**Hand-cranked pasta machine with feed tray**

**Who and why**
Home cooks who make fresh pasta weekly want even sheets without a motor. The machine rolls dough between two rollers. It has no cutters.

**Goals**
- Sheet at least 160 mm wide.
- At least eight repeatable thicknesses, from 4 mm or more down to 0.7 mm or less.
- Thickness even to 0.1 mm from end to end.
- Thickness changed with one hand and a force of no more than 25 N. It must not drift while rolling.
- The sheet leaves the rollers without wrapping round them.
- The tray holds 500 g of dough at the rollers.

**Loads and duty**
- Stiff dough pushes the rollers apart with up to 400 N and takes 4 N·m at the crank, friction included.
- Hand force no more than 40 N. A 100 N shove on the handle does no lasting damage.
- Life: 100,000 turns.

**Size and mass**
- Shelf space with the tray on: 280 × 220 × 190 mm (length, depth, height). Loose items go in a drawer.
- Under 3 kg, without the bench clamp.

**Must fit**
- Our accessory bench clamp, for worktops of 15 to 45 mm. Its arm needs a 14 mm hole on the crank side, 34 mm above the worktop, and pulls down with 600 N.

**Environment**
- Flour, damp dough, kitchen air. Wiped and brushed, never washed.
- Places that trap dough can be cleaned without tools.
- Food contact to EU 1935/2004.

**Business**
- 50,000 a year.
- Factory cost no more than €18, for a shop price near €60.

**Our factory**
- We make sheet-metal housewares.
- We have no gear-cutting machines.
- Assembly is by hand with small presses and gauges. Nothing can be machined after assembly.

The designer's answer:

**What the brief asks of the structure**

Three loads size the machine: 400 N between the rollers, 4 N·m at the crank with shoves of 100 N, and 600 N from the clamp. Evenness of 0.1 mm is the hardest target, because nothing can be machined after assembly.

**Decisions**

1. **Rollers: aluminium tube, 30 × 180 mm, 18 mm bore.** Under 400 N spread along its length, each bows 5FL³/384EI ≈ 0.013 mm. Steel tubes of the same size would add 0.42 kg each and take the machine from about 2.3 kg to over 3.1 kg. 

2. **One eccentric shaft sets the gap.** A screw at each end of the rear roller would need two matched settings for every thickness. Instead, the rear roller spins on a 12 mm steel shaft whose two end pivots are both 2.1 mm off centre. Half a turn moves both ends together, from a 4.6 mm gap to 0.4 mm. Dough also takes up about 0.2 mm of bearing play, so sheets run from 4.8 to 0.6 mm. The last setting is the eccentric's dead centre, so the rollers cannot touch.

3. **A knob with ten holes locks it.** The holes are unevenly spaced, to give finer steps for thin sheets. A spring holds the knob on a 2 mm pin. Dough torque is 400 N × 2.1 mm = 0.84 N·m, which is 54 N at the pin's 15.5 mm radius, or 17 MPa in shear. The spring's rate is 1.8 N/mm. It is squeezed 6.5 mm at rest and 9.5 mm when pulled, so the pull rises from 12 to 17 N.

4. **Both rollers are driven.** If only one were, the idle face would hold back the sheet. The gears must work at centres from 30.4 to 34.6 mm, so they have nine long teeth of module 3.5. At the widest gap one pair has 6.5 mm of contact path against a 10 mm base pitch, a ratio of 0.65, so it would lose contact. A second row, half a pitch round, keeps the total above 1.2. With nine teeth, the same gear turned half a turn gives that offset, so all four are alike. Sintering makes the teeth without gear cutting.

5. **A brace outside the gears carries the shaft's knob end.** The rear journal passes through the knob-side plate and swings there, so that plate cannot hold the pivot. The 2 mm brace sits on two tie rods. Its 6.6 mm holes on 6 mm rods let it be shifted until the gap is even. Two nuts at about 5 kN each then hold it by friction: 0.15 × 10 kN = 1.5 kN, against some 200 N from the dough.

6. **Sheet-metal body.** Castings would be outside our trade. Two drawn 1.2 mm side plates stand 184 mm apart on spacer tubes, over a drawn 0.8 mm base. Covers and guards are 0.6 mm. The cost aim decides for chromed low-carbon steel in the base, covers and guards. Stainless sheet is kept for the tray and scraper bars.

7. **Foot plates take the clamp.** With the arm 3 mm off centre, one foot takes 317 N. At the screw hole, 32.5 mm away, the 15.5 × 4 mm section sees 317 × 32.5 / 41.3 ≈ 250 MPa, below the 355 MPa yield. At 2 mm thick it would see four times that.

8. **Crank: 8 mm bright drawn rod, 120 mm throw.** 4 N·m needs 33 N; a 100 mm throw would need the full 40 N. With 100 N at the grip's outer end, the rod at the socket's mouth carries 19.6 N·m of bending and 12 N·m of torque, together about 440 MPa. Drawn S355 yields at about 520 MPa. A cross pin drives the socket. The crank pulls out for storage, because with it the machine is 434 mm long. The grip dips 21 mm below the worktop, so the machine stands at the edge.

9. **Scrapers.** An acetal lip under each roller peels off the sheet, pressing with an estimated 12 N. A steel bar backs it along its length. The rear bar hangs in links that follow the roller. Two latches release each scraper without tools.

10. **Flour and grease must stay apart, as food contact demands.** Bush flanges and links fill the room at the roller ends, and a cover closes the gear space. The tray hangs in two rails and lifts off.

**Making**

- *Base, side plates, covers, knob cup and cap:* drawn, so each has one thickness, rounded corners and walls without undercuts. Tray rails are welded to the side plates before chroming.
- *Guards, tray, rails, brace:* progressive dies. The brace's pivot is reamed and its pin hole drilled in one jig, so that the pin meets the knob's holes.
- *Foot plates and scraper bars:* blanked flat.
- *Rollers:* extruded tube, turned, with bored seats.
- *Journals:* turned and knurled free-cutting steel; splines milled, crank notches broached.
- *Eccentric shaft:* C45 bar, ground. Both pivots are turned in one offset jaw, so their offsets agree.
- *Gears:* pressed in two levels, with a 1 mm boss that keeps the rows apart.
- *Knob hub, nut and stop pin:* cold formed from wire.
- *Crank:* drawn rod, bent twice, cross-drilled and chromed. *Knob spring:* coiled stainless wire.
- *Tie rods:* cut wire with rolled threads. Spacers are sawn tube, ground to length.
- *Bushes, links, scrapers, grip, feet:* injection moulded.

**Bought**

Screws, M6 nuts, M4 clinch nuts, standoff, washers, circlips, composite liners, cross pin, index pin and the push-on cap that holds the grip.

**Assembly**

1. Press the liners into the rear journals and the journals into the rollers. Put bushes on the front roller. Add the shaft, links and bar to the rear one.
2. Set both rollers in the knob-side plate. Fit greased gears and circlips.
3. Add the tie rods, brace spacers, brace and its nuts.
4. Add the spacer tubes, guards and front bar, then the crank-side plate and its nuts.
5. Screw on the base and feet. Put a gauge in each end of the gap, shift the brace until both fit, and tighten the nuts.
6. Fit the covers, knob, spring, nut and cap.
7. Snap in the scrapers. Put the grip and its cap on the crank and weld in the plug. This takes an ultrasonic welder besides the small presses; whether the factory has one must be asked. Plug in the crank and hang on the tray.

**Check against the brief**

- Sheet width: met, 180 mm against 160 mm.
- Thicknesses: the count is met, with ten from 4.8 to 0.6 mm at nominal sizes. At the full 400 N, bending of the shaft and rollers adds an estimated 0.05 mm. That leaves only 0.05 mm below the 0.7 mm limit, so the tolerances of holes, necks and bushes must be added up before release.
- Evenness of 0.1 mm: to be tested. Part tolerances do not ensure it; it rests on setting the brace with gauges.
- Knob pull: met with the gap empty, 17 N at most where 25 N is allowed.
- Drift: the pin blocks it. The pin is held in the brace only by its pressed ridges, so a push-out test is needed.
- Clean release: to be tested. The lips may relax with time, and can be changed without tools.
- Tray load of 500 g: to be tested.
- Hand force: met, 33 N of the 40 N.
- 100 N shove: the crank holds if the rod is bought as drawn; ordinary S355 would begin to yield at 80 N. The gears and the journals' press fits are to be tested.
- 100,000 turns: to be tested. The gear rim is only 2.7 mm thick under 8.5 mm teeth, because the shaft passes through the journal; its fatigue stress must be worked out first.
- Shelf space: met, 247 × 197 × 168 mm with the crank out, within 280 × 220 × 190 mm.
- Mass: met, about 2.3 kg, under 3 kg.
- Clamp: the hole fits, and the foot plate is calculated; the whole load path is to be tested. Without the clamp or a hand on the base, light cranking can slew or tip the machine, and at the worktop's edge it could then fall on someone's feet. This stays open: the bench clamp should come in every box, which adds to the factory cost, and the buyer has yet to agree. The clamp is the existing accessory, so the model leaves it out.
- Cleaning without tools: met for the scrapers and tray, to be tested at the roller ends. Regreasing the gears needs tools.
- Food contact: to be tested, also for flour or grease creeping through the 0.2 mm of play at the bushes and links.
- Damp dough and kitchen air: corrosion tests are due, above all on the bare aluminium rollers.
- Cost: not costed; parts and assembly must be priced at 50,000 a year. A bench clamp in the box would count towards the €18. Four equal gears, two equal scrapers, low-carbon sheet and die-made parts serve it.

Two more points are unsettled. Only friction keeps the crank in its socket, so a spring catch must be added there. The gears have about 16° of backlash at the widest gap; the buyer must be asked whether that will do.

design.py (build123d, millimetres) builds the pieces and their assembly, and ends with product, the parts list, where each made piece names the folder of its shop programs. Its other words: bodies: what moves as one, the first standing still; joins: how the copies of a body hold; joints: a tree, each at 0 in the pose drawn; after: joints that move first; holds_by: the pair that keeps a setting, or hand, or load; flexible: thin and springy; stops: copies that meet at the end of a range; loops: pins that close a linkage; couples: gears, screws, belts and cables; springs: their two ends; order: each copy with the way it comes from, and how far; show: about six seconds of the product at work; comes_out: pulls right out; along: threaded on before the wire is fixed; bends: pressed aside as the other moves; edge: stands at a table's edge; carries: the load of its use; yearly: how many are made in a year; spec: the ratings, loads, sizes and flows of such a product. Part 1 of 2:

FILE: design.py
"""Hand-cranked dough roller, 180 mm, with feed tray. The rollers lie along x, the knob at -x, the nose at -y."""
from math import acos, atan, cos, degrees, radians, sin, tan

from build123d import *


# Rollers and gap
ROLLER_D, ROLLER_L, ROLLER_BORE = 30, 180, 18
SEAT_D, SEAT_L = 19, 14  # journal seats
GAP_MIN, GAP_MAX = 0.4, 4.6  # the dough takes up 0.2 of bearing play and leaves 0.6 to 4.8 thick
DOUGH_FORCE = 400  # newtons that press the rollers apart
ECCENTRIC = (GAP_MAX - GAP_MIN) / 2
KNOB_Y, AXIS_Z = -8, 112.5
REAR_Y = KNOB_Y + ECCENTRIC  # drawn at the widest setting; the roller swings down and forward from here
FRONT_Y = REAR_Y - GAP_MAX - ROLLER_D
ROLLER_X = ROLLER_L / 2

# Base, foot plates and feet
BASE_L, BASE_W, BASE_R, BASE_T, BASE_EDGE = 228, 130, 6, 0.8, 2.4
BASE_Z, LIP_Z, SKIRT_Z, LIP_OUT = 12, 6.5, 3.5, 1.4
PIP_X, PIP_D, PIP_H = 109, 5.5, 1.6
BASE_SCREW_X, BASE_SCREW_Y, BASE_SCREW_HOLE = 100, 20, 4.5
FOOT_X, FOOT_Y, FOOT_SIDE, FOOT_R = 101, 52.5, 23, 5
TREADS, TREAD_PITCH, TREAD_W, TREAD_DEPTH = 3, 5.5, 1.5, 1
FOOT_WEB, FOOT_HOLE, FOOT_RECESS_D = 2, 3.2, 11.6  # the web is clamped between washer and foot plate
WASHER_D, WASHER_HOLE, WASHER_T = 11, 3.7, 0.8  # ISO 7093
FOOT_PLATE_W, FOOT_PLATE_T, FOOT_PLATE_L = 20, 4, 118  # carries the bench clamp's force to the feet
FOOT_H = BASE_Z - BASE_T - FOOT_PLATE_T
JOGGLE = 45  # of the ramps pressed into base, ledges and brace
TRIM_STOCK = 2  # a drawn shell runs this far past its trimmed edge

# Side plates and covers: the outline's corners as y, z, radius
OUTLINE = [(-36, BASE_Z, 6), (36, BASE_Z, 6), (29, 79, 20), (39, 110, 8), (21, 141, 6),
           (-57, 141, 9), (-80.5, 127.5, 9), (-80.5, 96.5, 9), (-62, 84, 9), (-30.5, 81, 8)]
PLATE_X, PLATE_T, PLATE_EDGE, RIM_H = ROLLER_X + 2, 1.2, 3.6, 7.5
FLANGE_H, FLANGE_W = 14, 58
LEDGE_Y, LEDGE_Z, LEDGE_L, LEDGE_W, LEDGE_H = -20, 129, 30, 2.5, 1.4  # a bead over each end of the gap
CLAMP_Y, CLAMP_Z, CLAMP_D = 3, 34, 14  # takes the arm of the bench clamp (600 N, for tops of 15 to 45)
FLARE_D, FLARE_H, FLARE_ANGLE = 21, 2.4, 52  # a sloped dimple for the drawn collar
STANDOFF_Y, STANDOFF_Z, STANDOFF_D, STANDOFF_L = -22, 98, 4.2, 16
CLINCH_D = 5.4  # M4 clinch nut
COVER_T, COVER_EDGE, COVER_PLAY, COVER_H = 0.6, 3.5, 0.3, 12.9
COVER_X = PLATE_X + STANDOFF_L + COVER_T
STEP_Z, STEP_H, STEP_L, STEP_R = 71, 1, 4, 6
NOTCH_W, NOTCH_H = 52, 2.3  # clears the foot's nuts

# Tie rods and brace
ROD_YS, ROD_D, ROD_WIRE, ROD_THREAD, ROD_HOLE = (-71, 24), 6, 5.4, 18, 6.6  # the holes let the brace be set for an even gap
TUBE_D, TUBE_WALL, NUT_H = 10, 1.5, 5.2
BRACE_T, BRACE_W, BRACE_R, BRACE_STEP, BRACE_END, BRACE_FLAT = 2, 14, 3, 6.5, 6.5, 12.5
BRACE_LOBE_W, BRACE_LOBE_R, BRACE_UP, BRACE_DOWN = 20, 4, 24, 12
BRACE_X = COVER_X - COVER_T - BRACE_STEP - BRACE_T
ROD_FROM, ROD_TO = -(BRACE_X + BRACE_T + NUT_H + 0.5), PLATE_X + PLATE_T + NUT_H + 1.5

# Guards, tray and rails: start (y, z), heading, then rows of straight length, bend angle, inside radius
GUARD_T, GUARD_L = 0.6, 2 * PLATE_X - 0.3
TAB_W, TAB_L, TAB_LEAD, TAB_PLAY = 8, 2, 0.6, 0.15  # two tabs at an angle fix a guard by their edges
FRONT_GUARD = (-40, 129.3), 158, [(14.5, 50, 2.5), (22, 62, 2.5), (20, 60, 8), (4, 0, 0)]
REAR_GUARD = (0.8, 128.6), 30, [(15.3, -90, 2.5), (26, -65, 2.5), (12, 0, 0)]
SLOPE = 60  # of the head's back
RAIL_T, RAIL_GAP, RAIL_L, RAIL_LEG, RAIL_DOWN, RAIL_X = 1, 1.1, 20, 5.5, 3.5, 100
RAIL_LEAD = 6  # the outer leg is cut back at a slant: the lip is laid on the inner legs and slides in
TRAY_T, TRAY_W, TRAY_LIP_W, TRAY_LIP_L, LIP_LEAD = 0.8, 203, 2 * RAIL_X - 0.6, 18, 3  # lip
TRAY_LEGS = [(TRAY_LIP_L + 1, -87, 3.5), (36, -30.5, 6), (52.5, -180, 5), (4, 0, 0)]

# Journals, bushes, shaft and gears
NECK_D, NECK_PLAY, KNURL_OVER = 17, 0.05, 0.06
BUSH_D, BUSH_L, BUSH_PLAY, BUSH_KEY_W, BUSH_KEY_R = 20, 2.2, 0.1, 2, 11.5
CHEEK_R, CHEEK_T, CHEEK_X, CHEEK_PLAY = ROLLER_D / 2 - 0.4, 1.8, ROLLER_X + 0.1, 0.15  # bush flanges and links fill the room at the rollers' ends
NECK_ROOM = 0.5  # round the rear neck, in the knob-side plate
# Each roller has two gears, half a pitch apart. One row's contact ratio falls to 0.6 at the widest gap; the two together keep 1.2 or more
GEAR_MODULE, GEAR_TEETH, PRESSURE_ANGLE, TOOTH_T = 3.5, 9, 24, 4.95
TIP_R, FLANK_R, ROOT_R, UNDERCUT = 19.3, 14.5, 10.8, [(10.7, 2.7), (12, 2.2), (13.2, 2.25)]
GEAR_X, GEAR_W, GEAR_PLAY = PLATE_X + BUSH_L + 0.4, 2.7, 0.15
SPLINES, SPLINE_D, SPLINE_ROOT_D, SPLINE_EDGE, FLUTE_R = 6, 16, 14.3, 0.8, 2.25  # the gears' seat: steep flanks turn the thin rim without prising it open
BOSS_D, BOSS_H = 21, 1  # higher than the end play of rollers and gears together: it keeps the teeth off the next row, the circlips and the brace
GEAR_L = GEAR_W + BOSS_H
CLIP_X, CLIP_T, CLIP_GROOVE_D, CLIP_GROOVE_W = GEAR_X + 2 * GEAR_L + 0.1, 1, 15.2, 1.1  # DIN 471, 16 mm
JOURNAL_END, JOURNAL_BORE, LINER_D, LINER_L, CARRIER_L = 104.4, 12.5, 14, 10, 13.5
LEAD_IN, LEAD_IN_L = 0.35, 1.2  # on the shaft's body and the liners' seats
SOCKET_END, SOCKET_D, SOCKET_L, SOCKET_VENT, LUG_SLOT_W, LUG_SLOT_L = 107, 8.2, 24, 5, 3.4, 12.5
DRILL_POINT = 0.6  # depth over radius at 118 degrees
SHAFT_D, SHAFT_PLAY, PIVOT_D, PIVOT_PLAY, PIVOT_AF, PIVOT_L = 12, 0.04, 7, 0.08, 5.2, 4
SHAFT_FROM, SHAFT_TO = -(COVER_X - COVER_T - BRACE_T - 0.05), PLATE_X - 0.45
FLATS_FROM = COVER_X - COVER_T + 0.2
KNOB_THREAD, KNOB_PITCH, KNOB_THREAD_L, RELIEF_D, RELIEF_L = 5, 0.8, 7, 3.9, 1.5

# Scrapers and their bars (y runs toward the gap from the roller's axis)
BAR_T, BAR_W, BAR_Y, BAR_Z, BAR_PLAY, BAR_TAB_W, BAR_NOTCH = 3, 13, -3.5, -21, 0.1, 10, 1
BAR_FRONT, BAR_BACK = BAR_Y + BAR_W / 2, BAR_Y - BAR_W / 2
BLADE_L, BLADE_T, BLADE_ANGLE, BLADE_BACK, BLADE_Z = ROLLER_L - 1, 1.3, 67, -14, BAR_Z - (BAR_T + BAR_PLAY) / 2
EDGE_ANGLE, EDGE_LAND, EDGE_BEVEL, KNEE_R = 40, 0.3, 2.6, 0.8
EDGE_PRELOAD = 0.8  # the lip is drawn this far into its roller; play takes up half, and the rest presses with about 12 N
HOOKS, HOOK_PITCH, HOOK_W, HOOK_REACH = 5, 40, 12, 2
LATCH_X, LATCH_W, LATCH_ROOT, CATCH_H, CATCH_L = 60, 10, 3, 0.8, 2.5
GUIDE_Y, GUIDE_Z, GUIDE_D, GUIDE_L, GUIDE_TRAVEL = 16, -24, 3, 4, 6
CHEEK_TOP, CHEEK_TOE, CHEEK_RIM = 13.3, 9, 3.5

# Knob
STEPS = (0, 58, 81, 98, 112, 124.5, 137, 149.5, 162, 180)  # degrees, for sheets of 4.8, 3.9, 3.1, 2.5, 2, 1.6, 1.2, 0.9, 0.7 and 0.6
KNOB_TURN = STEPS[-1]
CUP_T, CUP_H, CUP_EDGE, CUP_NECK_D, CUP_D, CONE_FROM, CONE_TO, CONE_R = 1, 20, 3, 40, 46, 7, 12, 3
DENTS, DENT_R, DENT_DEPTH, DENT_TO, DENT_RUN, DENT_RISE = 6, 40, 1.1, 16.3, 3, 5
CAP_T, CAP_H, CAP_EDGE, CAP_CROWN, CAP_FLAT_D, CAP_BLEND = 0.5, 4.8, 1.5, 1, 30, 20
CAP_GRIP, CAP_TIGHT = 3, 0.1
HUB_D, HUB_L, HUB_PLAY = 10.5, 8, 0.12
TICK_W, TICK_DEPTH, POINTER_R = 0.7, 0.2, 22
INDEX_R, INDEX_HOLE = 15.5, 2.3
PIN_D, PIN_L, PIN_OVER, PIN_HEAD_D, PIN_HEAD_H, PIN_TIP = 2, 5, 2.15, 3.5, 1.2, 0.6  # ISO 8746 grooved pin
STOP_R, STOP_D, STOP_L, STOP_TAIL_D, STOP_HEAD_D, STOP_HEAD_H, STOP_SLOT, STOP_PLAY = 9.7, 5, 5.5, 3.5, 5.2, 1.2, 5.2, 0.1
PULL, KNOB_NUT_D, KNOB_NUT_SLEEVE, KNOB_NUT_AF, KNOB_NUT_H = 3, 8, 4, 13, 3
SPRING_D, SPRING_WIRE, SPRING_COILS, SPRING_FREE = 13.2, 1.1, 4, 21.5
SPRING_L = HUB_L + PULL + KNOB_NUT_SLEEVE
HUB_X = COVER_X + CUP_T
SHOULDER_X = HUB_X + HUB_L + PULL

# Crank and grip
CRANK_D, CRANK_THROW, CRANK_BEND, CRANK_R, CRANK_KNEE_X, CRANK_POSE = 8, 120, 55, 16, 122, 34
CRANK_X = SOCKET_END - SOCKET_L - 0.3  # its chamfer bottoms in the drill's point
LUG_D, LUG_L, LUG_AT = 3, 12, 12
GRIP_L, GRIP_D, GRIP_NOSE_D, GRIP_CONE, GRIP_CORE_D, GRIP_BAND = 84, 26.5, 18, 24, 23.5, 12
GRIP_RIBS, GRIP_RIB_R, GRIP_MOUTH_D, GRIP_MOUTH_L = 6, 2, 13, 4
GRIP_WALL, GRIP_BORE, GRIP_WEBS, GRIP_WEB_T, GRIP_PLAY = 2.5, 8.3, 4, 2, 0.4
GRIP_CLEAR, GRIP_DRAFT = 4.5, 0.6  # the draft is in mm on the radius, behind the nose
PLUG_D, PLUG_T, PLUG_PLAY = 20, 2.5, 0.2
AXLE_CAP_D, AXLE_CAP_H, AXLE_CAP_T, AXLE_CAP_ON = 16, 6.3, 0.4, 4
GRIP_SEAT = GRIP_L - PLUG_T - AXLE_CAP_H - 2 * GRIP_PLAY
CRANK_TANGENT = CRANK_R * tan(radians(CRANK_BEND / 2))
GRIP_X = CRANK_KNEE_X + CRANK_THROW / tan(radians(CRANK_BEND)) + CRANK_TANGENT + GRIP_CLEAR
CRANK_LEGS = (CRANK_KNEE_X - CRANK_X - CRANK_TANGENT, CRANK_THROW / sin(radians(CRANK_BEND)) - 2 * CRANK_TANGENT, GRIP_CLEAR + GRIP_SEAT + GRIP_PLAY + AXLE_CAP_ON)

UP = (Align.CENTER, Align.CENTER, Align.MIN)
DOWN = (Align.CENTER, Align.CENTER, Align.MAX)


def polar(length, angle):
    return Vector(length * cos(radians(angle)), length * sin(radians(angle)))


def rounded(corners):
    """A face through corners (x, y, radius)."""
    with BuildSketch() as face:
        with BuildLine():
            Polyline([c[:2] for c in corners], close=True)
        make_face()
        for x, y, radius in corners:
            if radius:
                fillet(face.vertices().sort_by_distance((x, y, 0))[0], radius)
    return face.sketch


def turned(points):
    """A solid about z through points (radius, z) or (radius, z, corner radius)."""
    with BuildPart() as solid:
        with BuildSketch(Plane.XZ):
            add(rounded([(*p, 0)[:3] for p in points]))
        revolve()
    return solid.part


def bent(start, heading, legs, thickness, width):
    """Sheet, width along x, whose middle plane runs through straights and bends."""
    with BuildPart() as sheet:
        with BuildSketch(Plane.YZ):
            with BuildLine():
                for length, angle, radius in legs:
                    start = PolarLine(start, length, heading) @ 1
                    if angle:
                        start = JernArc(start, polar(1, heading), radius + thickness / 2, angle) @ 1
                    heading += angle
            trace(line_width=thickness)
        extrude(amount=width / 2, both=True)
    return sheet.part


def tab_places(guard):
    """The middles of a guard's first two panels."""
    start, heading, ((first, angle, radius), (second, _, _), *_) = guard
    reach = (radius + GUARD_T / 2) * tan(radians(abs(angle) / 2))
    corner = Vector(start) + polar(first + reach, heading)
    return [Location(Vector(start) + polar(first / 2, heading), heading), Location(corner + polar(reach + second / 2, heading + angle), heading + angle)]


def joggled(span, step, end, radius, thickness):
    """Legs of a strip, span long, whose middle stands a step above its two ends."""
    middle = radius + thickness / 2
    ramp = (step - 2 * middle * (1 - cos(radians(JOGGLE)))) / sin(radians(JOGGLE))
    top = span - 2 * (end + ramp * cos(radians(JOGGLE)) + 2 * middle * sin(radians(JOGGLE)))
    return [(end, JOGGLE, radius), (ramp, -JOGGLE, radius), (top, -JOGGLE, radius), (ramp, JOGGLE, radius), (end, 0, 0)]


BRACE_FROM, BRACE_TO = ROD_YS[0] - BRACE_END, ROD_YS[1] + BRACE_END
BRACE_PATH = (BRACE_FROM, BRACE_T / 2), 0, joggled(BRACE_TO - BRACE_FROM, BRACE_STEP, BRACE_FLAT, BRACE_R, BRACE_T)
RAIL_PATH = (-RAIL_LEG, -(RAIL_GAP + RAIL_T) / 2), 0, [(RAIL_LEG, 180, RAIL_GAP / 2), (RAIL_LEG, 0, 0)]


# ---- Drawn shells: each form is the outside of its piece, or the inside when it is inset by the thickness

def base_form(inset=0):
    with BuildPart() as form:
        for z, out in ((BASE_Z - inset, 0), (LIP_Z - inset * tan(radians(JOGGLE / 2)), LIP_OUT)):
            with BuildSketch(Plane.XY.offset(z)):
                RectangleRounded(BASE_L + 2 * (out - inset), BASE_W + 2 * (out - inset), BASE_R + out - inset)
            wall = extrude(amount=-z, mode=Mode.PRIVATE)
            rim = wall.edges().group_by(Axis.Z)[-1]
            add(wall.chamfer(out, None, rim) if out else wall.fillet(BASE_EDGE - inset, rim))
        with Locations((0, 0, BASE_Z - inset)), GridLocations(2 * PIP_X, 0, 2, 1):
            ball = (PIP_D ** 2 / 4 + PIP_H ** 2) / (2 * PIP_H)
            with Locations((0, 0, PIP_H - ball + inset)):
                Sphere(ball - inset)
    return form.part


def make_base():
    with BuildPart() as base:
        add(base_form())
        add(base_form(BASE_T), mode=Mode.SUBTRACT)
        split(bisect_by=Plane.XY.offset(SKIRT_Z))
        with GridLocations(2 * BASE_SCREW_X, 2 * BASE_SCREW_Y, 2, 2):
            Hole(BASE_SCREW_HOLE / 2)
    return base.part


def plate_form(inset=0, clamp_hole=False):
    """The crank-side way round: the inner face on x = 0, the rim toward +x."""
    with BuildPart() as form:
        with BuildSketch(Plane.YZ.offset(inset)):
            add(rounded(OUTLINE))
            offset(amount=-inset)
        extrude(amount=FLANGE_H + TRIM_STOCK - inset)
        fillet(form.edges().group_by(Axis.X)[0], PLATE_EDGE - inset)
        flank = LEDGE_H - inset * tan(radians(JOGGLE / 2))
        with BuildSketch(Plane.YZ.offset(inset)), Locations((LEDGE_Y, LEDGE_Z)):
            SlotCenterToCenter(LEDGE_L - LEDGE_W, LEDGE_W + 2 * flank)
        extrude(amount=-LEDGE_H, taper=JOGGLE)
        if clamp_hole:
            with BuildSketch(Plane.YZ.offset(inset)), Locations((CLAMP_Y, CLAMP_Z)):
                Circle(FLARE_D / 2 + inset / 3)
            extrude(amount=FLARE_H, taper=FLARE_ANGLE, mode=Mode.SUBTRACT)
    return form.part


def plate_holes(knob_side):
    with BuildSketch() as holes:
        with Locations([(y, AXIS_Z) for y in ROD_YS]):
            Circle(ROD_HOLE / 2)
        with Locations((FRONT_Y, AXIS_Z)):
            Circle(BUSH_D / 2)
            Rectangle(BUSH_KEY_W + 0.3, BUSH_KEY_R + 0.3, align=(Align.CENTER, Align.MIN))
            with Locations((BAR_Y, BAR_Z)):
                RectangleRounded(BAR_TAB_W + BAR_PLAY, BAR_T + BAR_PLAY, 0.1)
        with Locations((REAR_Y - GUIDE_Y - GUIDE_TRAVEL / 2, AXIS_Z + GUIDE_Z)):
            SlotCenterToCenter(GUIDE_TRAVEL + 0.2, GUIDE_D + 0.2)
        with Locations(tab_places(FRONT_GUARD) + tab_places(REAR_GUARD)):
            RectangleRounded(TAB_W + TAB_PLAY, PLATE_T, 0.2)
        if knob_side:
            room = NECK_D + 2 * NECK_ROOM
            with Locations((KNOB_Y, AXIS_Z - ECCENTRIC / 2)):
                RectangleRounded(room + 2 * ECCENTRIC, room + ECCENTRIC, room / 2)
        else:
            with Locations((KNOB_Y, AXIS_Z)):
                Circle(PIVOT_D / 2)
            with Locations((STANDOFF_Y, STANDOFF_Z)):
                Circle(STANDOFF_D / 2)
    return holes.sketch


def side_plate(knob_side):
    with BuildPart() as plate:
        add(plate_form(0, not knob_side))
        add(plate_form(PLATE_T, not knob_side), mode=Mode.SUBTRACT)
        with BuildSketch(Plane.XY):  # the rim, which is wider at the foot
            add(rounded([(-5, -100, 0), (RIM_H, -100, 0), (RIM_H, -FLANGE_W / 2, 1), (FLANGE_H, -FLANGE_W / 2, 2),
                         (FLANGE_H, FLANGE_W / 2, 2), (RIM_H, FLANGE_W / 2, 1), (RIM_H, 100, 0), (-5, 100, 0)]))
        keep = extrude(amount=BASE_Z + 2 * PLATE_T, mode=Mode.PRIVATE)
        add(keep + Box(2 * RIM_H, 200, 200, align=UP, mode=Mode.PRIVATE), mode=Mode.INTERSECT)
        if not knob_side:
            with Locations(Plane.YZ * Pos(CLAMP_Y, CLAMP_Z)):
                Hole(CLAMP_D / 2, RIM_H)
        extrude(Plane.YZ * plate_holes(knob_side), PLATE_T, dir=(1, 0, 0), mode=Mode.SUBTRACT)
        with Locations((BASE_SCREW_X - PLATE_X, 0, BASE_Z)), GridLocations(0, 2 * BASE_SCREW_Y, 1, 2):
            Hole(CLINCH_D / 2, PLATE_T)
    return plate.part


def make_crank_plate():
    return side_plate(False)


def make_knob_plate():
    return mirror(side_plate(True), Plane.YZ)


def cover_form(inset=0):
    """The crank-side way round: the head's face on x = 0, the walls toward -x."""
    lean = inset * tan(atan(STEP_H / STEP_L) / 2)
    with BuildPart() as form:
        with BuildSketch(Plane.YZ):
            add(rounded(OUTLINE))
            offset(amount=-(PLATE_T + COVER_PLAY + inset))
        extrude(amount=-COVER_H - TRIM_STOCK)
        with BuildSketch(Plane.XZ):
            add(rounded([(1, 0, 0), (1, 150, 0), (-inset, 150, 0), (-inset, STEP_Z + STEP_L / 2 + lean, STEP_R - inset),
                         (-inset - STEP_H, STEP_Z - STEP_L / 2 + lean, STEP_R + inset), (-inset - STEP_H, 0, 0)]))
        extrude(amount=100, both=True, mode=Mode.SUBTRACT)
        front = [f for f in form.faces() if f.bounding_box().min.X > -COVER_H / 2]
        fillet(Shell(front).edges().filter_by(lambda e: sum(e in f.edges() for f in front) == 1), COVER_EDGE - inset)
    return form.part


KNOB_COVER_HOLES = [(KNOB_Y, AXIS_Z, PIVOT_D + 1.5), (KNOB_Y, AXIS_Z + INDEX_R, PIN_D + 1), (KNOB_Y, AXIS_Z + STOP_R, STOP_D + 1), (KNOB_Y, AXIS_Z + POINTER_R, 2.8)]
CRANK_COVER_HOLES = [(FRONT_Y, AXIS_Z, LUG_L + 2), (CLAMP_Y, CLAMP_Z, CLAMP_D), (STANDOFF_Y, STANDOFF_Z, 3.6)]


def cover(holes):
    with BuildPart() as shell:
        add(cover_form())
        add(cover_form(COVER_T), mode=Mode.SUBTRACT)
        split(bisect_by=Plane.YZ.offset(-COVER_H))
        with Locations((0, 0, BASE_Z)):
            Box(2 * COVER_H, NOTCH_W, NOTCH_H, align=UP, mode=Mode.SUBTRACT)
        for y, z, d in holes:
            with Locations(Plane.YZ * Pos(y, z)):
                Hole(d / 2, 3)
    return shell.part


def make_crank_cover():
    return cover(CRANK_COVER_HOLES)


def make_knob_cover():
    return mirror(cover(KNOB_COVER_HOLES), Plane.YZ)


def dents(inset=0):
    """What the fingers' dents take out of the cup's ring."""
    reach, top = DENT_R + inset, DENT_TO + inset / 4
    dent = turned([(0, 0), (reach, 0), (reach, top), (reach - DENT_RUN, top + DENT_RISE), (0, top + DENT_RISE)])
    return PolarLocations(CUP_D / 2 + DENT_R - DENT_DEPTH, DENTS) * dent


def settings(radius):
    return Locations([Location(polar(radius, -step), -step) for step in STEPS])

def cup_form(inset=0):
    neck, ring = CUP_NECK_D / 2 - inset, CUP_D / 2 - inset
    lean = inset * tan(atan((ring - neck) / (CONE_TO - CONE_FROM)) / 2)
    outline = [(0, inset), (neck, inset, CUP_EDGE - inset), (neck, CONE_FROM + lean, CONE_R + inset), (ring, CONE_TO + lean, CONE_R - inset)]
    return turned([*outline, (ring, CUP_H + TRIM_STOCK), (0, CUP_H + TRIM_STOCK)]) - dents(inset)

def cup_holes():
    with BuildSketch() as holes:
        Circle(PIVOT_D / 2 + 0.25)
        with settings(INDEX_R):
            Circle(INDEX_HOLE / 2)
        SlotArc(Edge.make_circle(STOP_R, start_angle=-KNOB_TURN, end_angle=0), STOP_SLOT)
    return holes.sketch


def cup_ticks():
    with BuildPart() as ticks, settings(CUP_NECK_D / 2):
        Box(2 * TICK_DEPTH, TICK_W, CONE_FROM - 1, align=UP)
    return ticks.part


def make_knob_cup():
    with BuildPart() as cup:
        add(cup_form())
        add(cup_form(CUP_T), mode=Mode.SUBTRACT)
        split(bisect_by=Plane.XY.offset(CUP_H), keep=Keep.BOTTOM)
        extrude(cup_holes(), CUP_T, dir=(0, 0, 1), mode=Mode.SUBTRACT)
        add(cup_ticks(), mode=Mode.SUBTRACT)
    return cup.part


def make_knob_hub():
    with BuildPart() as hub:
        with BuildSketch():
            Circle(HUB_D / 2)
            with BuildSketch(mode=Mode.SUBTRACT):
                Circle((PIVOT_D - PIVOT_PLAY + HUB_PLAY) / 2)
                Rectangle(PIVOT_AF + HUB_PLAY, HUB_D, mode=Mode.INTERSECT)
        extrude(amount=HUB_L)
    return hub.part


def cap_form(inset=0):
    wall, crown = (CUP_D - CAP_TIGHT) / 2 + CAP_T - inset, CAP_H + CAP_CROWN - inset
    return turned([(0, -TRIM_STOCK), (wall, -TRIM_STOCK), (wall, CAP_H - inset, CAP_EDGE - inset), (CAP_FLAT_D / 2, crown, CAP_BLEND), (0, crown)])


def make_knob_cap():
    """Pressed over the cup's rim; a blade prises it off where its skirt bridges a dent."""
    with BuildPart() as cap:
        add(cap_form())
        add(cap_form(CAP_T), mode=Mode.SUBTRACT)
        split(bisect_by=Plane.XY)
    return cap.part


# ---- Bent sheet

def tab_outline():
    """A pair of tabs with chamfered corners, from end to end of a guard."""
    reach, edge = GUARD_L / 2 + TAB_L, TAB_W / 2
    end = [(reach - TAB_LEAD, -edge), (reach, TAB_LEAD - edge), (reach, edge - TAB_LEAD), (reach - TAB_LEAD, edge)]
    return end + [(-x, -y) for x, y in end]


def guard(path):
    with BuildPart() as sheet:
        add(bent(*path, GUARD_T, GUARD_L))
        for place in tab_places(path):
            with BuildSketch(Plane(Plane.YZ.location * place * Rot(-90, 0, 90))):
                Polygon(*tab_outline(), align=None)
            extrude(amount=GUARD_T / 2, both=True)
    return sheet.part


def make_front_guard():
    return guard(FRONT_GUARD)


def make_rear_guard():
    return guard(REAR_GUARD)


def make_tray():
    """The lip rises along z to its shoulders on z = 0."""
    with BuildPart() as tray:
        add(bent((0, -TRAY_LIP_L), 90, TRAY_LEGS, TRAY_T, TRAY_W))
        with GridLocations(TRAY_W, 0, 2, 1):
            Box(TRAY_W - TRAY_LIP_W, 2 * TRAY_T, TRAY_LIP_L, align=DOWN, mode=Mode.SUBTRACT)
        chamfer(tray.edges().filter_by(Axis.Y).group_by(Axis.Z)[0], LIP_LEAD)
    return tray.part


def make_tray_rail():
    """The outer leg lies toward +z."""
    with BuildPart() as rail:
        add(bent(*RAIL_PATH, RAIL_T, RAIL_L))
        with BuildSketch():
            Polygon((RAIL_L / 2, -RAIL_LEG), (RAIL_L / 2, 0), (RAIL_L / 2 - RAIL_LEAD, -RAIL_LEG), align=None)
            mirror(about=Plane.YZ)
        extrude(amount=RAIL_GAP + RAIL_T, dir=(0, 0, 1), mode=Mode.SUBTRACT)
    return rail.part


def make_foot_plate():
    with BuildPart() as plate:
        with BuildSketch():
            RectangleRounded(FOOT_PLATE_W, FOOT_PLATE_L, FOOT_PLATE_T / 2)
        extrude(amount=FOOT_PLATE_T)
        with GridLocations(0, 2 * BASE_SCREW_Y, 1, 2):
            Hole(BASE_SCREW_HOLE / 2)
        with Locations((FOOT_X - BASE_SCREW_X, 0)), GridLocations(0, 2 * FOOT_Y, 1, 2):
            Hole(3 / 2)  # M3
    return plate.part


BRACE_HOLES = [*[(0, y, ROD_HOLE) for y in ROD_YS], (0, KNOB_Y, PIVOT_D), (INDEX_R, KNOB_Y, PIN_D), (STOP_R, KNOB_Y, STOP_TAIL_D), (POINTER_R, KNOB_Y, 2)]  # the last is M2


def make_brace():
    with BuildPart() as brace:
        add(bent(*BRACE_PATH, BRACE_T, BRACE_W))
        with BuildSketch(Plane.XY.offset(BRACE_STEP)), Locations(((BRACE_UP - BRACE_DOWN) / 2, KNOB_Y)):
            RectangleRounded(BRACE_UP + BRACE_DOWN, BRACE_LOBE_W, BRACE_LOBE_R)
        extrude(amount=BRACE_T)
        for x, y, d in BRACE_HOLES:
            with Locations((x, y)):
                Hole(d / 2)
    return brace.part


# ---- Rollers and drive

def make_roller():
    end, seat = ROLLER_X, SEAT_D / 2
    half = [(ROLLER_BORE / 2, end - SEAT_L), (seat, end - SEAT_L), (seat, end - 0.5), (seat + 0.5, end), (ROLLER_D / 2 - 0.3, end), (ROLLER_D / 2, end - 0.3)]
    return turned(half + [(r, -z) for r, z in reversed(half)])


def journal_outside(end):
    """From the plug's inner end to the neck's outer end; z = 0 is the roller's end."""
    plug, neck = (SEAT_D + KNURL_OVER) / 2, (NECK_D - NECK_PLAY) / 2
    return [(plug - 0.4, -SEAT_L), (plug, 1 - SEAT_L), (plug, 0), (neck, 0), (neck, end - ROLLER_X - 0.4), (neck - 0.4, end - ROLLER_X)]


def liner_seat(mouth):
    """From the liner's shoulder to the seat's mouth."""
    return [(JOURNAL_BORE / 2, mouth + LINER_L), (LINER_D / 2, mouth + LINER_L), (LINER_D / 2, mouth + LEAD_IN_L), (LINER_D / 2 + LEAD_IN, mouth)]


def spline_section(play=0):
    with BuildSketch() as section:
        Circle((SPLINE_D + play) / 2)
        with PolarLocations(SPLINE_ROOT_D / 2 + FLUTE_R, SPLINES):
            Circle(FLUTE_R - play / 2, mode=Mode.SUBTRACT)
        fillet(section.vertices(), SPLINE_EDGE + play / 2)
    return section.sketch


def make_gear_journal():
    """The gears bear on the ends of its flutes."""
    seat, shoulder, end = SPLINE_D / 2, GEAR_X - ROLLER_X, JOURNAL_END - ROLLER_X
    with BuildPart() as journal:
        add(turned([*journal_outside(GEAR_X)[:-1], (seat, shoulder), (seat, end - 0.4), (seat - 0.4, end), (JOURNAL_BORE / 2, end), *liner_seat(-SEAT_L)]))
        with BuildSketch(Plane.XY.offset(CLIP_X - ROLLER_X)):
            Circle(NECK_D)
            Circle(CLIP_GROOVE_D / 2, mode=Mode.SUBTRACT)
        extrude(amount=CLIP_GROOVE_W, mode=Mode.SUBTRACT)
        with BuildSketch(Plane.XY.offset(shoulder)):
            Circle(NECK_D)
            add(spline_section(), mode=Mode.SUBTRACT)
        extrude(amount=end - shoulder, mode=Mode.SUBTRACT)
    return journal.part


def make_liner_carrier():
    """The rear roller's plug at the crank's end; z = 0 is its inner end."""
    plug = (SEAT_D + KNURL_OVER) / 2
    return turned([(plug - 0.4, 0), (plug, 1), (plug, CARRIER_L), (JOURNAL_BORE / 2, CARRIER_L), *liner_seat(0)])


def make_socket_journal():
    mouth = SOCKET_END - ROLLER_X
    floor = mouth - SOCKET_L
    with BuildPart() as journal:
        add(turned([*journal_outside(SOCKET_END), (SOCKET_D / 2, mouth), (SOCKET_D / 2, floor), (SOCKET_VENT / 2, floor - (SOCKET_D - SOCKET_VENT) / 2 * DRILL_POINT), (SOCKET_VENT / 2, -SEAT_L)]))
        Box(LUG_SLOT_L, LUG_SLOT_W, 2 * SOCKET_L, mode=Mode.SUBTRACT)
    return journal.part


def make_gear():
    """With its odd number of teeth, half a turn on the spline shifts it by half a pitch."""
    base = GEAR_MODULE * GEAR_TEETH / 2 * cos(radians(PRESSURE_ANGLE))
    involute = lambda r: tan(acos(base / r)) - acos(base / r)
    half = lambda r: degrees(TOOTH_T / (GEAR_MODULE * GEAR_TEETH) + involute(GEAR_MODULE * GEAR_TEETH / 2) - involute(r))
    flank = [polar(r, half(r)) for r in (FLANK_R + (TIP_R - FLANK_R) * k / 5 for k in range(6))]
    root = polar(ROOT_R, 180 / GEAR_TEETH)
    with BuildPart() as gear:
        with BuildSketch():
            with BuildSketch(mode=Mode.PRIVATE) as tooth:
                with BuildLine():
                    Line((0, 0), root)
                    ThreePointArc(root, UNDERCUT[0], UNDERCUT[1])
                    ThreePointArc(*UNDERCUT[1:], flank[0])
                    Spline(flank)
                    mirror(about=Plane.XZ)
                    Line(flank[-1], (flank[-1].X, -flank[-1].Y))
                make_face()
            with PolarLocations(0, GEAR_TEETH):
                add(tooth.sketch)
        extrude(amount=GEAR_W)
        with Locations((0, 0, GEAR_W)):
            Cone(BOSS_D / 2, BOSS_D / 2 - 0.15, BOSS_H, align=UP)
        with BuildSketch():
            add(spline_section(GEAR_PLAY))
        extrude(amount=GEAR_L, mode=Mode.SUBTRACT)
    return gear.part


def make_eccentric_shaft():
    """The pivots lie on the z axis, the knob's end toward +z."""
    pivot, thread_from = (PIVOT_D - PIVOT_PLAY) / 2, SHOULDER_X + RELIEF_L
    body, tip = (SHAFT_D - SHAFT_PLAY) / 2, SHOULDER_X + KNOB_THREAD_L
    with BuildPart() as shaft:
        add(turned([(0, -SHAFT_TO - PIVOT_L), (pivot - 0.5, -SHAFT_TO - PIVOT_L), (pivot, 0.5 - SHAFT_TO - PIVOT_L), (pivot, SHOULDER_X), (RELIEF_D / 2, SHOULDER_X),
                    (RELIEF_D / 2, thread_from), (KNOB_THREAD / 2, thread_from), (KNOB_THREAD / 2, tip - 0.6), (KNOB_THREAD / 2 - 0.6, tip), (0, tip)]))
        with Locations((0, -ECCENTRIC)):
            add(turned([(0, -SHAFT_TO), (body, -SHAFT_TO), (body, -SHAFT_FROM - LEAD_IN_L), (body - LEAD_IN, -SHAFT_FROM), (0, -SHAFT_FROM)]))
        with Locations((0, 0, FLATS_FROM)), GridLocations(PIVOT_AF + 2, 0, 2, 1):
            Box(2, PIVOT_D, tip - FLATS_FROM, align=UP, mode=Mode.SUBTRACT)
    return shaft.part


def make_plate_bush():
    """Its flange is shut in between roller and plate, and its key lies in a notch of the plate."""
    barrel = (BUSH_D - BUSH_PLAY) / 2
    with BuildPart() as bush:
        Cylinder(CHEEK_R, CHEEK_T, align=DOWN)
        with BuildSketch():
            Circle(barrel)
            Rectangle(BUSH_KEY_R, BUSH_KEY_W, align=(Align.MIN, Align.CENTER))
        extrude(amount=BUSH_L)
        chamfer(bush.edges().group_by(Axis.Z)[-1], 0.5)
        Hole((NECK_D + BUSH_PLAY) / 2)
    return bush.part


# ---- Scrapers

def bar_outline(tabbed):
    """The notches take the scraper's catches; the front bar ends in tabs for the side plates."""
    end, notch = GUARD_L / 2, LATCH_W / 2 + 0.2
    half = [(LATCH_X - notch, BAR_BACK, 0.4), (LATCH_X - notch, BAR_BACK + BAR_NOTCH, 0.2), (LATCH_X + notch, BAR_BACK + BAR_NOTCH, 0.2), (LATCH_X + notch, BAR_BACK, 0.4), (end, BAR_BACK, 0.4)]
    if tabbed:
        back, front = BAR_Y - BAR_TAB_W / 2, BAR_Y + BAR_TAB_W / 2
        half += [(end, back, 0.1), (end + TAB_L, back, TAB_LEAD), (end + TAB_L, front, TAB_LEAD), (end, front, 0.1)]
    half.append((end, BAR_FRONT, 0.4))
    return half + [(-x, y, r) for x, y, r in reversed(half)]


def make_scraper_bar(tabbed):
    with BuildPart() as bar:
        with BuildSketch(Plane.XY.offset(BAR_Z - BAR_T / 2)):
            add(rounded(bar_outline(tabbed)))
        extrude(amount=BAR_T, dir=(0, 0, 1))
    return bar.part


def make_front_bar():
    return make_scraper_bar(True)


def make_rear_bar():
    return make_scraper_bar(False)


def blade_section():
    edge = polar(ROLLER_D / 2 - EDGE_PRELOAD, -EDGE_ANGLE)
    along, out = polar(1, BLADE_ANGLE), polar(1, BLADE_ANGLE - 90)
    knee = edge.X - (edge.Y - BLADE_Z) / tan(radians(BLADE_ANGLE))
    belly = knee + BLADE_T * tan(radians(BLADE_ANGLE / 2))
    bevel, heel = edge - along * EDGE_BEVEL + out * BLADE_T, edge + out * EDGE_LAND
    return [(edge.X, edge.Y), (knee, BLADE_Z, KNEE_R), (BLADE_BACK, BLADE_Z), (BLADE_BACK, BLADE_Z - BLADE_T), (belly, BLADE_Z - BLADE_T, KNEE_R + BLADE_T), (bevel.X, bevel.Y), (heel.X, heel.Y)]


def prism(corners, width):
    """A section through corners (y, z) or (y, z, radius), width along x."""
    return extrude(Plane.YZ * rounded([(*p, 0)[:3] for p in corners]), width / 2, both=True, mode=Mode.PRIVATE)


def hook_room():
    """The window under a hook, and the room up to it, with a lead-in for the bar."""
    tip, seat, under, top = BAR_FRONT - HOOK_REACH, BAR_FRONT + BAR_PLAY / 2, BLADE_Z - BLADE_T, BLADE_Z + BAR_T + BAR_PLAY
    return prism([(tip - 0.6, under), (seat + 0.15, under), (seat, top), (tip + 0.8, top), (tip - 0.3, top + 0.4)], HOOK_W + 1)


def make_scraper():
    """Its hooks grip the bar along its length and two latches click in behind it; with these pulled down it slides off toward the gap."""
    tip, post, top = BAR_FRONT - HOOK_REACH, BAR_FRONT + BLADE_T, BAR_Z + BAR_T / 2 + BLADE_T
    catch = BAR_BACK + BAR_NOTCH - BAR_PLAY / 2
    with BuildPart() as blade:
        add(prism(blade_section(), BLADE_L))
        with GridLocations(HOOK_PITCH, 0, HOOKS, 1):
            add(prism([(tip - 0.1, BLADE_Z), (post + 0.3, BLADE_Z), (post + 0.1, top), (tip, top)], HOOK_W))
            add(hook_room(), mode=Mode.SUBTRACT)
        with GridLocations(2 * LATCH_X, 0, 2, 1):
            add(prism([(catch, BLADE_Z), (catch, BLADE_Z + CATCH_H), (catch - 0.5, BLADE_Z + CATCH_H), (catch - CATCH_L, BLADE_Z)], LATCH_W))
            with Locations((0, LATCH_ROOT, BLADE_Z)), GridLocations(LATCH_W + BLADE_T, 0, 2, 1):
                Box(BLADE_T, LATCH_ROOT - BLADE_BACK, BLADE_T, align=(Align.CENTER, Align.MAX, Align.MAX), mode=Mode.SUBTRACT)
    return blade.part


def cheek(bore, outward):
    """Carries the rear bar along with its roller and covers the side plate's holes; the pin runs in a slot of the plate. The gap lies toward -y, up is +x."""
    low, toe, heel = GUIDE_Z - CHEEK_RIM, -GUIDE_Y - CHEEK_TOE, CHEEK_RIM - BAR_BACK
    with BuildPart() as link:
        with BuildSketch():
            Circle(CHEEK_R)
            add(rounded([(0, heel, 0), (low, heel, 3), (low, toe, 3), (GUIDE_Z + CHEEK_RIM, toe, 3), (0, -heel / 2, 0)]))
            with Locations((CHEEK_TOP, 0)):
                Rectangle(CHEEK_R, 2 * CHEEK_R, align=(Align.MIN, Align.CENTER), mode=Mode.SUBTRACT)
            with Locations((BAR_Z, -BAR_Y)):
                Rectangle(BAR_T + BAR_PLAY, BAR_W + BAR_PLAY, mode=Mode.SUBTRACT)
        extrude(amount=outward * CHEEK_T)
        with Locations((GUIDE_Z, -GUIDE_Y)):
            pin = [(0, 0), (GUIDE_D / 2, 0), (GUIDE_D / 2, CHEEK_T + GUIDE_L / 2), (GUIDE_D / 4, CHEEK_T + GUIDE_L), (0, CHEEK_T + GUIDE_L)]
            add(turned([(r, outward * z) for r, z in pin]))
        Hole(bore / 2)
    return link.part


def make_knob_link():
    return cheek(NECK_D - NECK_PLAY + CHEEK_PLAY, 1)


def make_crank_link():
    return cheek(SHAFT_D - SHAFT_PLAY + CHEEK_PLAY, -1)


# ---- Small parts

def make_tie_rod():
    shank, thread = ROD_WIRE / 2, ROD_D / 2
    a, b = ROD_FROM + ROD_THREAD, ROD_TO - ROD_THREAD
    return turned([(0, ROD_FROM), (thread, ROD_FROM), (thread, a), (shank, a), (shank, b), (thread, b), (thread, ROD_TO), (0, ROD_TO)])


def tube(outside, bore, length):
    return turned([(bore / 2, 0), (outside / 2, 0), (outside / 2, length), (bore / 2, length)])


def make_spacer_tube():
    return tube(TUBE_D, TUBE_D - 2 * TUBE_WALL, 2 * PLATE_X)


def make_brace_spacer():
    return tube(TUBE_D, TUBE_D - 2 * TUBE_WALL, BRACE_X - PLATE_X - PLATE_T)


def make_knob_nut():
    with BuildPart() as nut:
        Cylinder(KNOB_NUT_D / 2, KNOB_NUT_SLEEVE, align=UP)
        with BuildSketch(Plane.XY.offset(KNOB_NUT_SLEEVE)):
            RegularPolygon(KNOB_NUT_AF / 2, 6, major_radius=False)
        extrude(amount=KNOB_NUT_H)
        Hole(KNOB_THREAD / 2)
    return nut.part


def make_stop_pin(riveted=True):
    """A shoulder rivet, its shoulder on z = 0; riveting swells its tail to fill the brace's hole."""
    body, tail, head = STOP_D / 2, STOP_TAIL_D / 2, STOP_HEAD_D / 2
    if riveted:
        end = -BRACE_T - STOP_HEAD_H
        foot = [(0, end), (head, end), (head, -BRACE_T), (tail, -BRACE_T), (tail, 0)]
    else:
        shank = tail - STOP_PLAY / 2
        end = -(BRACE_T * tail ** 2 + STOP_HEAD_H * head ** 2) / shank ** 2
        foot = [(0, end), (shank, end), (shank, 0)]
    return turned([*foot, (body, 0), (body, STOP_L), (0, STOP_L)])


def make_knob_spring():
    return tube(SPRING_D, SPRING_D - 2 * SPRING_WIRE, SPRING_L)


def make_foot():
    """Its top on z = 0; washer and screw lie in a recess under its web."""
    with BuildPart() as foot:
        with BuildSketch():
            RectangleRounded(FOOT_SIDE, FOOT_SIDE, FOOT_R)
        extrude(amount=-FOOT_H)
        with Locations((0, 0, -FOOT_H)), GridLocations(TREAD_PITCH, 0, TREADS, 1):
            Box(TREAD_W, FOOT_SIDE, TREAD_DEPTH, align=UP, mode=Mode.SUBTRACT)
        with Locations(Location((0, 0, -FOOT_H), (180, 0, 0))):
            CounterBoreHole(FOOT_HOLE / 2, FOOT_RECESS_D / 2, FOOT_H - FOOT_WEB)
    return foot.part

def make_crank():
    """The tip on the origin, the shank along z, the throw toward +x."""
    with BuildPart() as crank:
        with BuildLine(Plane.XZ):
            shank = Line((0, 0), (0, CRANK_LEGS[0]))
            knee = JernArc(shank @ 1, shank % 1, CRANK_R, -CRANK_BEND)
            arm = PolarLine(knee @ 1, CRANK_LEGS[1], 90 - CRANK_BEND)
            wrist = JernArc(arm @ 1, arm % 1, CRANK_R, CRANK_BEND)
            PolarLine(wrist @ 1, CRANK_LEGS[2], 90)
        with BuildSketch():
            Circle(CRANK_D / 2)
        sweep()
        chamfer(crank.faces().filter_by(GeomType.PLANE).edges(), 0.5)
        with Locations(Plane.YZ * Pos(0, LUG_AT)):
            Hole(LUG_D / 2, CRANK_D)
    return crank.part


def grip_hollow():
    """The room inside the grip, between the webs that run on the crank."""
    inside, floor = GRIP_CORE_D / 2 - GRIP_WALL, GRIP_MOUTH_L + GRIP_WALL
    with BuildPart() as hollow:
        add(turned([(0, floor), (GRIP_NOSE_D / 2 - 1.5, floor, 1), (inside - GRIP_DRAFT, GRIP_CONE), (inside, GRIP_L - PLUG_T),
                    (PLUG_D / 2, GRIP_L - PLUG_T), (PLUG_D / 2, GRIP_L), (0, GRIP_L)]))
        with BuildPart(mode=Mode.PRIVATE) as web:
            with BuildSketch(Plane.YZ.offset(GRIP_BORE / 2).rotated((0, 0.55, 0))):
                Trapezoid(GRIP_WEB_T + 0.5, GRIP_SEAT, 89.5, align=(Align.CENTER, Align.MIN))
            extrude(amount=inside, dir=(1, 0, 0))
        with PolarLocations(0, GRIP_WEBS):
            add(web.part, mode=Mode.SUBTRACT)
    return hollow.part


def grip_outside():
    core = GRIP_CORE_D / 2
    with BuildPart() as grip:
        add(turned([(0, 0), (GRIP_NOSE_D / 2, 0, 2), (GRIP_D / 2 + 0.1, GRIP_CONE - 1.5), (GRIP_D / 2 + 0.1, GRIP_CONE), (core + GRIP_DRAFT, GRIP_CONE), (core, GRIP_L, 1.5), (0, GRIP_L)]))
        with Locations((0, 0, GRIP_CONE)), PolarLocations(GRIP_D / 2 - GRIP_RIB_R, GRIP_RIBS):
            Cone(GRIP_RIB_R, GRIP_RIB_R - 0.4, GRIP_L - GRIP_CONE - GRIP_BAND, align=UP)
    return grip.part


def make_grip():
    with BuildPart() as grip:
        add(grip_outside())
        add(grip_hollow(), mode=Mode.SUBTRACT)
        Cone(GRIP_MOUTH_D / 2, GRIP_MOUTH_D / 2 - 0.3, GRIP_MOUTH_L, align=UP, mode=Mode.SUBTRACT)
        Cylinder(GRIP_BORE / 2, GRIP_MOUTH_L + GRIP_WALL, align=UP, mode=Mode.SUBTRACT)
    return grip.part


def make_grip_plug():
    with BuildPart() as plug:
        Cylinder((PLUG_D - PLUG_PLAY) / 2, PLUG_T, align=UP)  # as welded: its energy director has melted
    return plug.part


# ---- Bought parts

def make_screw(d, length, head_d, head_h):
    with BuildPart() as screw:
        add(turned([(0, -length), (d / 2, -length), (d / 2, 0), (head_d / 2, 0), (head_d / 2, head_h, 0.6 * head_h), (0, head_h)]))
        with BuildSketch(Plane.XY.offset(head_h)):
            Rectangle(d, d / 4)
            Rectangle(d / 4, d)
        extrude(amount=-head_h / 2, mode=Mode.SUBTRACT)
    return screw.part


def make_rod_nut():
    with BuildPart() as nut:
        with BuildSketch():
            RegularPolygon(10 / 2, 6, major_radius=False)
            Circle(ROD_D / 2, mode=Mode.SUBTRACT)
        extrude(amount=NUT_H)
    return nut.part


def make_clinch_nut():
    return turned([(2, -0.9), (CLINCH_D / 2, -0.9), (CLINCH_D / 2, 0), (7.9 / 2, 0), (7.9 / 2, 2), (2, 2)])


def make_circlip():
    with BuildPart() as clip:
        with BuildSketch():
            with Locations((0, -0.5)):
                Circle(CLIP_GROOVE_D / 2 + 1.8)
            with Locations((0, CLIP_GROOVE_D / 2 + 1.5)):
                RectangleRounded(8, 4.6, 1.5)
                Rectangle(1, 6, mode=Mode.SUBTRACT)
                with GridLocations(4.5, 0, 2, 1):
                    Circle(1.7 / 2, mode=Mode.SUBTRACT)
            Circle(CLIP_GROOVE_D / 2, mode=Mode.SUBTRACT)
        extrude(amount=CLIP_T)
    return clip.part


def make_axle_cap():
    rim, t = AXLE_CAP_D / 2, AXLE_CAP_T
    return turned([(CRANK_D / 2, 0), (rim, 0), (rim, AXLE_CAP_H, 4), (0, AXLE_CAP_H), (0, AXLE_CAP_H - t), (rim - t, AXLE_CAP_H - t, 4 - t), (rim - t, t), (CRANK_D / 2, t)])


def make_foot_washer():
    return Pos(0, 0, -WASHER_T) * tube(WASHER_D, WASHER_HOLE, WASHER_T)


def make_index_pin():
    with BuildPart() as pin:
        with BuildSketch():
            Circle(PIN_D / 2)
            for side in (-17, 17):  # a ridge stands up on both sides of each groove
                with PolarLocations(PIN_OVER / 2 - 0.07 * PIN_D, 3, start_angle=side - 90):
                    Circle(0.07 * PIN_D)
            with PolarLocations(PIN_D / 2, 3, start_angle=-90):
                Rectangle(0.2 * PIN_D, 0.2 * PIN_D, rotation=45, mode=Mode.SUBTRACT)
        extrude(amount=PIN_TIP - PIN_L)
        with Locations((0, 0, -PIN_L)):
            Cone(0.38 * PIN_D, 0.49 * PIN_D, PIN_TIP, align=UP)
        with BuildSketch(Plane.XZ):
            with BuildLine():
                TangentArc((0, PIN_HEAD_H), (PIN_HEAD_D / 2, 0), tangent=(1, 0))
                Polyline((PIN_HEAD_D / 2, 0), (0, 0), (0, PIN_HEAD_H))
            make_face()
        revolve()
    return pin.part


def make_lug_pin():
    with BuildPart() as pin:
        add(tube(LUG_D, 1.8, LUG_L))
        Box(0.36, LUG_D, LUG_L, align=(Align.CENTER, Align.MIN, Align.MIN), mode=Mode.SUBTRACT)
    return pin.part


def knob_end(x, y, turn=0, z=AXIS_Z):
    """A place x out from the middle toward the knob, its z axis outward and its x axis up."""
    return Location((-x, y, z), (0, -90, turn))


def crank_end(x, y, turn=0, z=AXIS_Z):
    return Location((x, y, z), (0, 90, turn))


if __name__ == "__main__":
    roller, gear_journal, gear, circlip, plate_bush = make_roller(), make_gear_journal(), make_gear(), make_circlip(), make_plate_bush()
    tie_rod, spacer_tube, brace_spacer, rod_nut, clinch_nut = make_tie_rod(), make_spacer_tube(), make_brace_spacer(), make_rod_nut(), make_clinch_nut()
    foot, foot_washer, foot_plate, rail = make_foot(), make_foot_washer(), make_foot_plate(), make_tray_rail()
    base_screw, small_screw, liner, scraper = make_screw(4, 10, 8, 3.1), make_screw(3, 6, 5.6, 2.4), tube(LINER_D, SHAFT_D, LINER_L), make_scraper()
    sides = (-1, 1)
    corners = [(sx, sy) for sx in sides for sy in sides]
    axes = ((FRONT_Y, 0), (REAR_Y, 180 / GEAR_TEETH))
    front, rear = Location((0, FRONT_Y, AXIS_Z)), Location((0, REAR_Y, AXIS_Z), (0, 0, 180))
    slope = Location((0, *OUTLINE[4][:2]), (90 - SLOPE, 0, 0)) * Pos(0, RAIL_T + RAIL_GAP / 2, -RAIL_DOWN)
    crank = crank_end(CRANK_X, FRONT_Y, 180 + CRANK_POSE)
    grip = crank * Pos(CRANK_THROW, 0, GRIP_X - CRANK_X)
    assembly = Compound(children=[
        Location() * make_base(),  # Base-1
        *[Location((s * BASE_SCREW_X, 0, FOOT_H), (0, 0, 90 - 90 * s)) * foot_plate for s in sides],  # Foot plate
        *[Location((sx * FOOT_X, sy * FOOT_Y, FOOT_H)) * foot for sx, sy in corners],  # Foot
        *[Location((sx * FOOT_X, sy * FOOT_Y, FOOT_H - FOOT_WEB)) * foot_washer for sx, sy in corners],  # Foot washer
        *[Location((sx * FOOT_X, sy * FOOT_Y, FOOT_H - FOOT_WEB - WASHER_T), (180, 0, 0)) * small_screw for sx, sy in corners],  # Foot screw
        *[Location((sx * BASE_SCREW_X, sy * BASE_SCREW_Y, FOOT_H), (180, 0, 0)) * base_screw for sx, sy in corners],  # Base screw
        *[Location((sx * BASE_SCREW_X, sy * BASE_SCREW_Y, BASE_Z + PLATE_T)) * clinch_nut for sx, sy in corners],  # Clinch nut
        Location((-PLATE_X, 0, 0)) * make_knob_plate(),  # Knob-side plate-1
        Location((PLATE_X, 0, 0)) * make_crank_plate(),  # Crank-side plate-1
        *[slope * Pos(s * RAIL_X, 0, -RAIL_L / 2) * Rot(0, 0, -90 * s) * Rot(0, -90 * s, 0) * rail for s in sides],  # Tray rail
        slope * make_tray(),  # Tray-1
        Location((-COVER_X, 0, 0)) * make_knob_cover(),  # Knob-side cover-1
        Location((COVER_X, 0, 0)) * make_crank_cover(),  # Crank-side cover-1
        crank_end(PLATE_X, STANDOFF_Y, z=STANDOFF_Z) * tube(STANDOFF_D, 3, STANDOFF_L),  # Standoff-1
        crank_end(COVER_X, STANDOFF_Y, z=STANDOFF_Z) * small_screw,  # Cover screw-1
        knob_end(COVER_X, KNOB_Y, z=AXIS_Z + POINTER_R) * make_screw(2, 3, 4, 1.6),  # Pointer screw-1
        Location() * make_front_guard(),  # Front guard-1
        Location() * make_rear_guard(),  # Rear guard-1
        *[crank_end(0, y) * tie_rod for y in ROD_YS],  # Tie rod
        *[crank_end(-PLATE_X, y) * spacer_tube for y in ROD_YS],  # Spacer tube
        *[knob_end(PLATE_X + PLATE_T, y) * brace_spacer for y in ROD_YS],  # Brace spacer
        *[knob_end(BRACE_X + BRACE_T, y) * rod_nut for y in ROD_YS],  # Rod nut
        *[crank_end(PLATE_X + PLATE_T, y) * rod_nut for y in ROD_YS],  # Rod nut
        knob_end(BRACE_X, 0) * make_brace(),  # Brace-1
        crank_end(-BRACE_X - BRACE_STEP, KNOB_Y, z=AXIS_Z + INDEX_R) * make_index_pin(),  # Index pin-1
        knob_end(BRACE_X + BRACE_STEP + BRACE_T, KNOB_Y, z=AXIS_Z + STOP_R) * make_stop_pin(),  # Stop pin-1
        *[knob_end(0, y) * roller for y, _ in axes],  # Roller
        *[knob_end(ROLLER_X, y, turn) * gear_journal for y, turn in axes],  # Gear journal
        *[knob_end(GEAR_X + row * GEAR_L, y, turn + row * 180) * gear for row in (0, 1) for y, turn in axes],  # Gear
        *[knob_end(CLIP_X, y, turn) * circlip for y, turn in axes],  # Circlip
        crank_end(ROLLER_X - SEAT_L, REAR_Y) * make_liner_carrier(),  # Liner carrier-1
        knob_end(ROLLER_X - SEAT_L, REAR_Y) * liner,  # Journal liner-1
        crank_end(ROLLER_X - SEAT_L, REAR_Y) * liner,  # Journal liner-2
        crank_end(ROLLER_X, FRONT_Y, CRANK_POSE) * make_socket_journal(),  # Socket journal-1
        *[place * plate_bush for place in (knob_end(PLATE_X, FRONT_Y), crank_end(PLATE_X, FRONT_Y, 180))],  # Plate bush
        knob_end(0, KNOB_Y, 180) * make_eccentric_shaft(),  # Eccentric shaft-1
        knob_end(CHEEK_X, REAR_Y) * make_knob_link(),  # Knob-side link-1
        knob_end(-CHEEK_X, REAR_Y) * make_crank_link(),  # Crank-side link-1
        front * make_front_bar(),  # Front bar-1
        rear * make_rear_bar(),  # Rear bar-1
        front * scraper,  # Front scraper-1
        rear * scraper,  # Rear scraper-1
        knob_end(COVER_X, KNOB_Y) * make_knob_cup(),  # Knob cup-1
        knob_end(COVER_X + CUP_H - CAP_GRIP, KNOB_Y) * make_knob_cap(),  # Knob cap-1
        knob_end(HUB_X, KNOB_Y) * make_knob_hub(),  # Knob hub-1
        knob_end(HUB_X, KNOB_Y) * make_knob_spring(),  # Knob spring-1
        knob_end(SHOULDER_X, KNOB_Y) * make_knob_nut(),  # Knob nut-1
        crank * make_crank(),  # Crank-1
        crank * Location((-LUG_L / 2, 0, LUG_AT), (0, 90, 0)) * make_lug_pin(),  # Lug pin-1
        grip * make_grip(),  # Grip-1
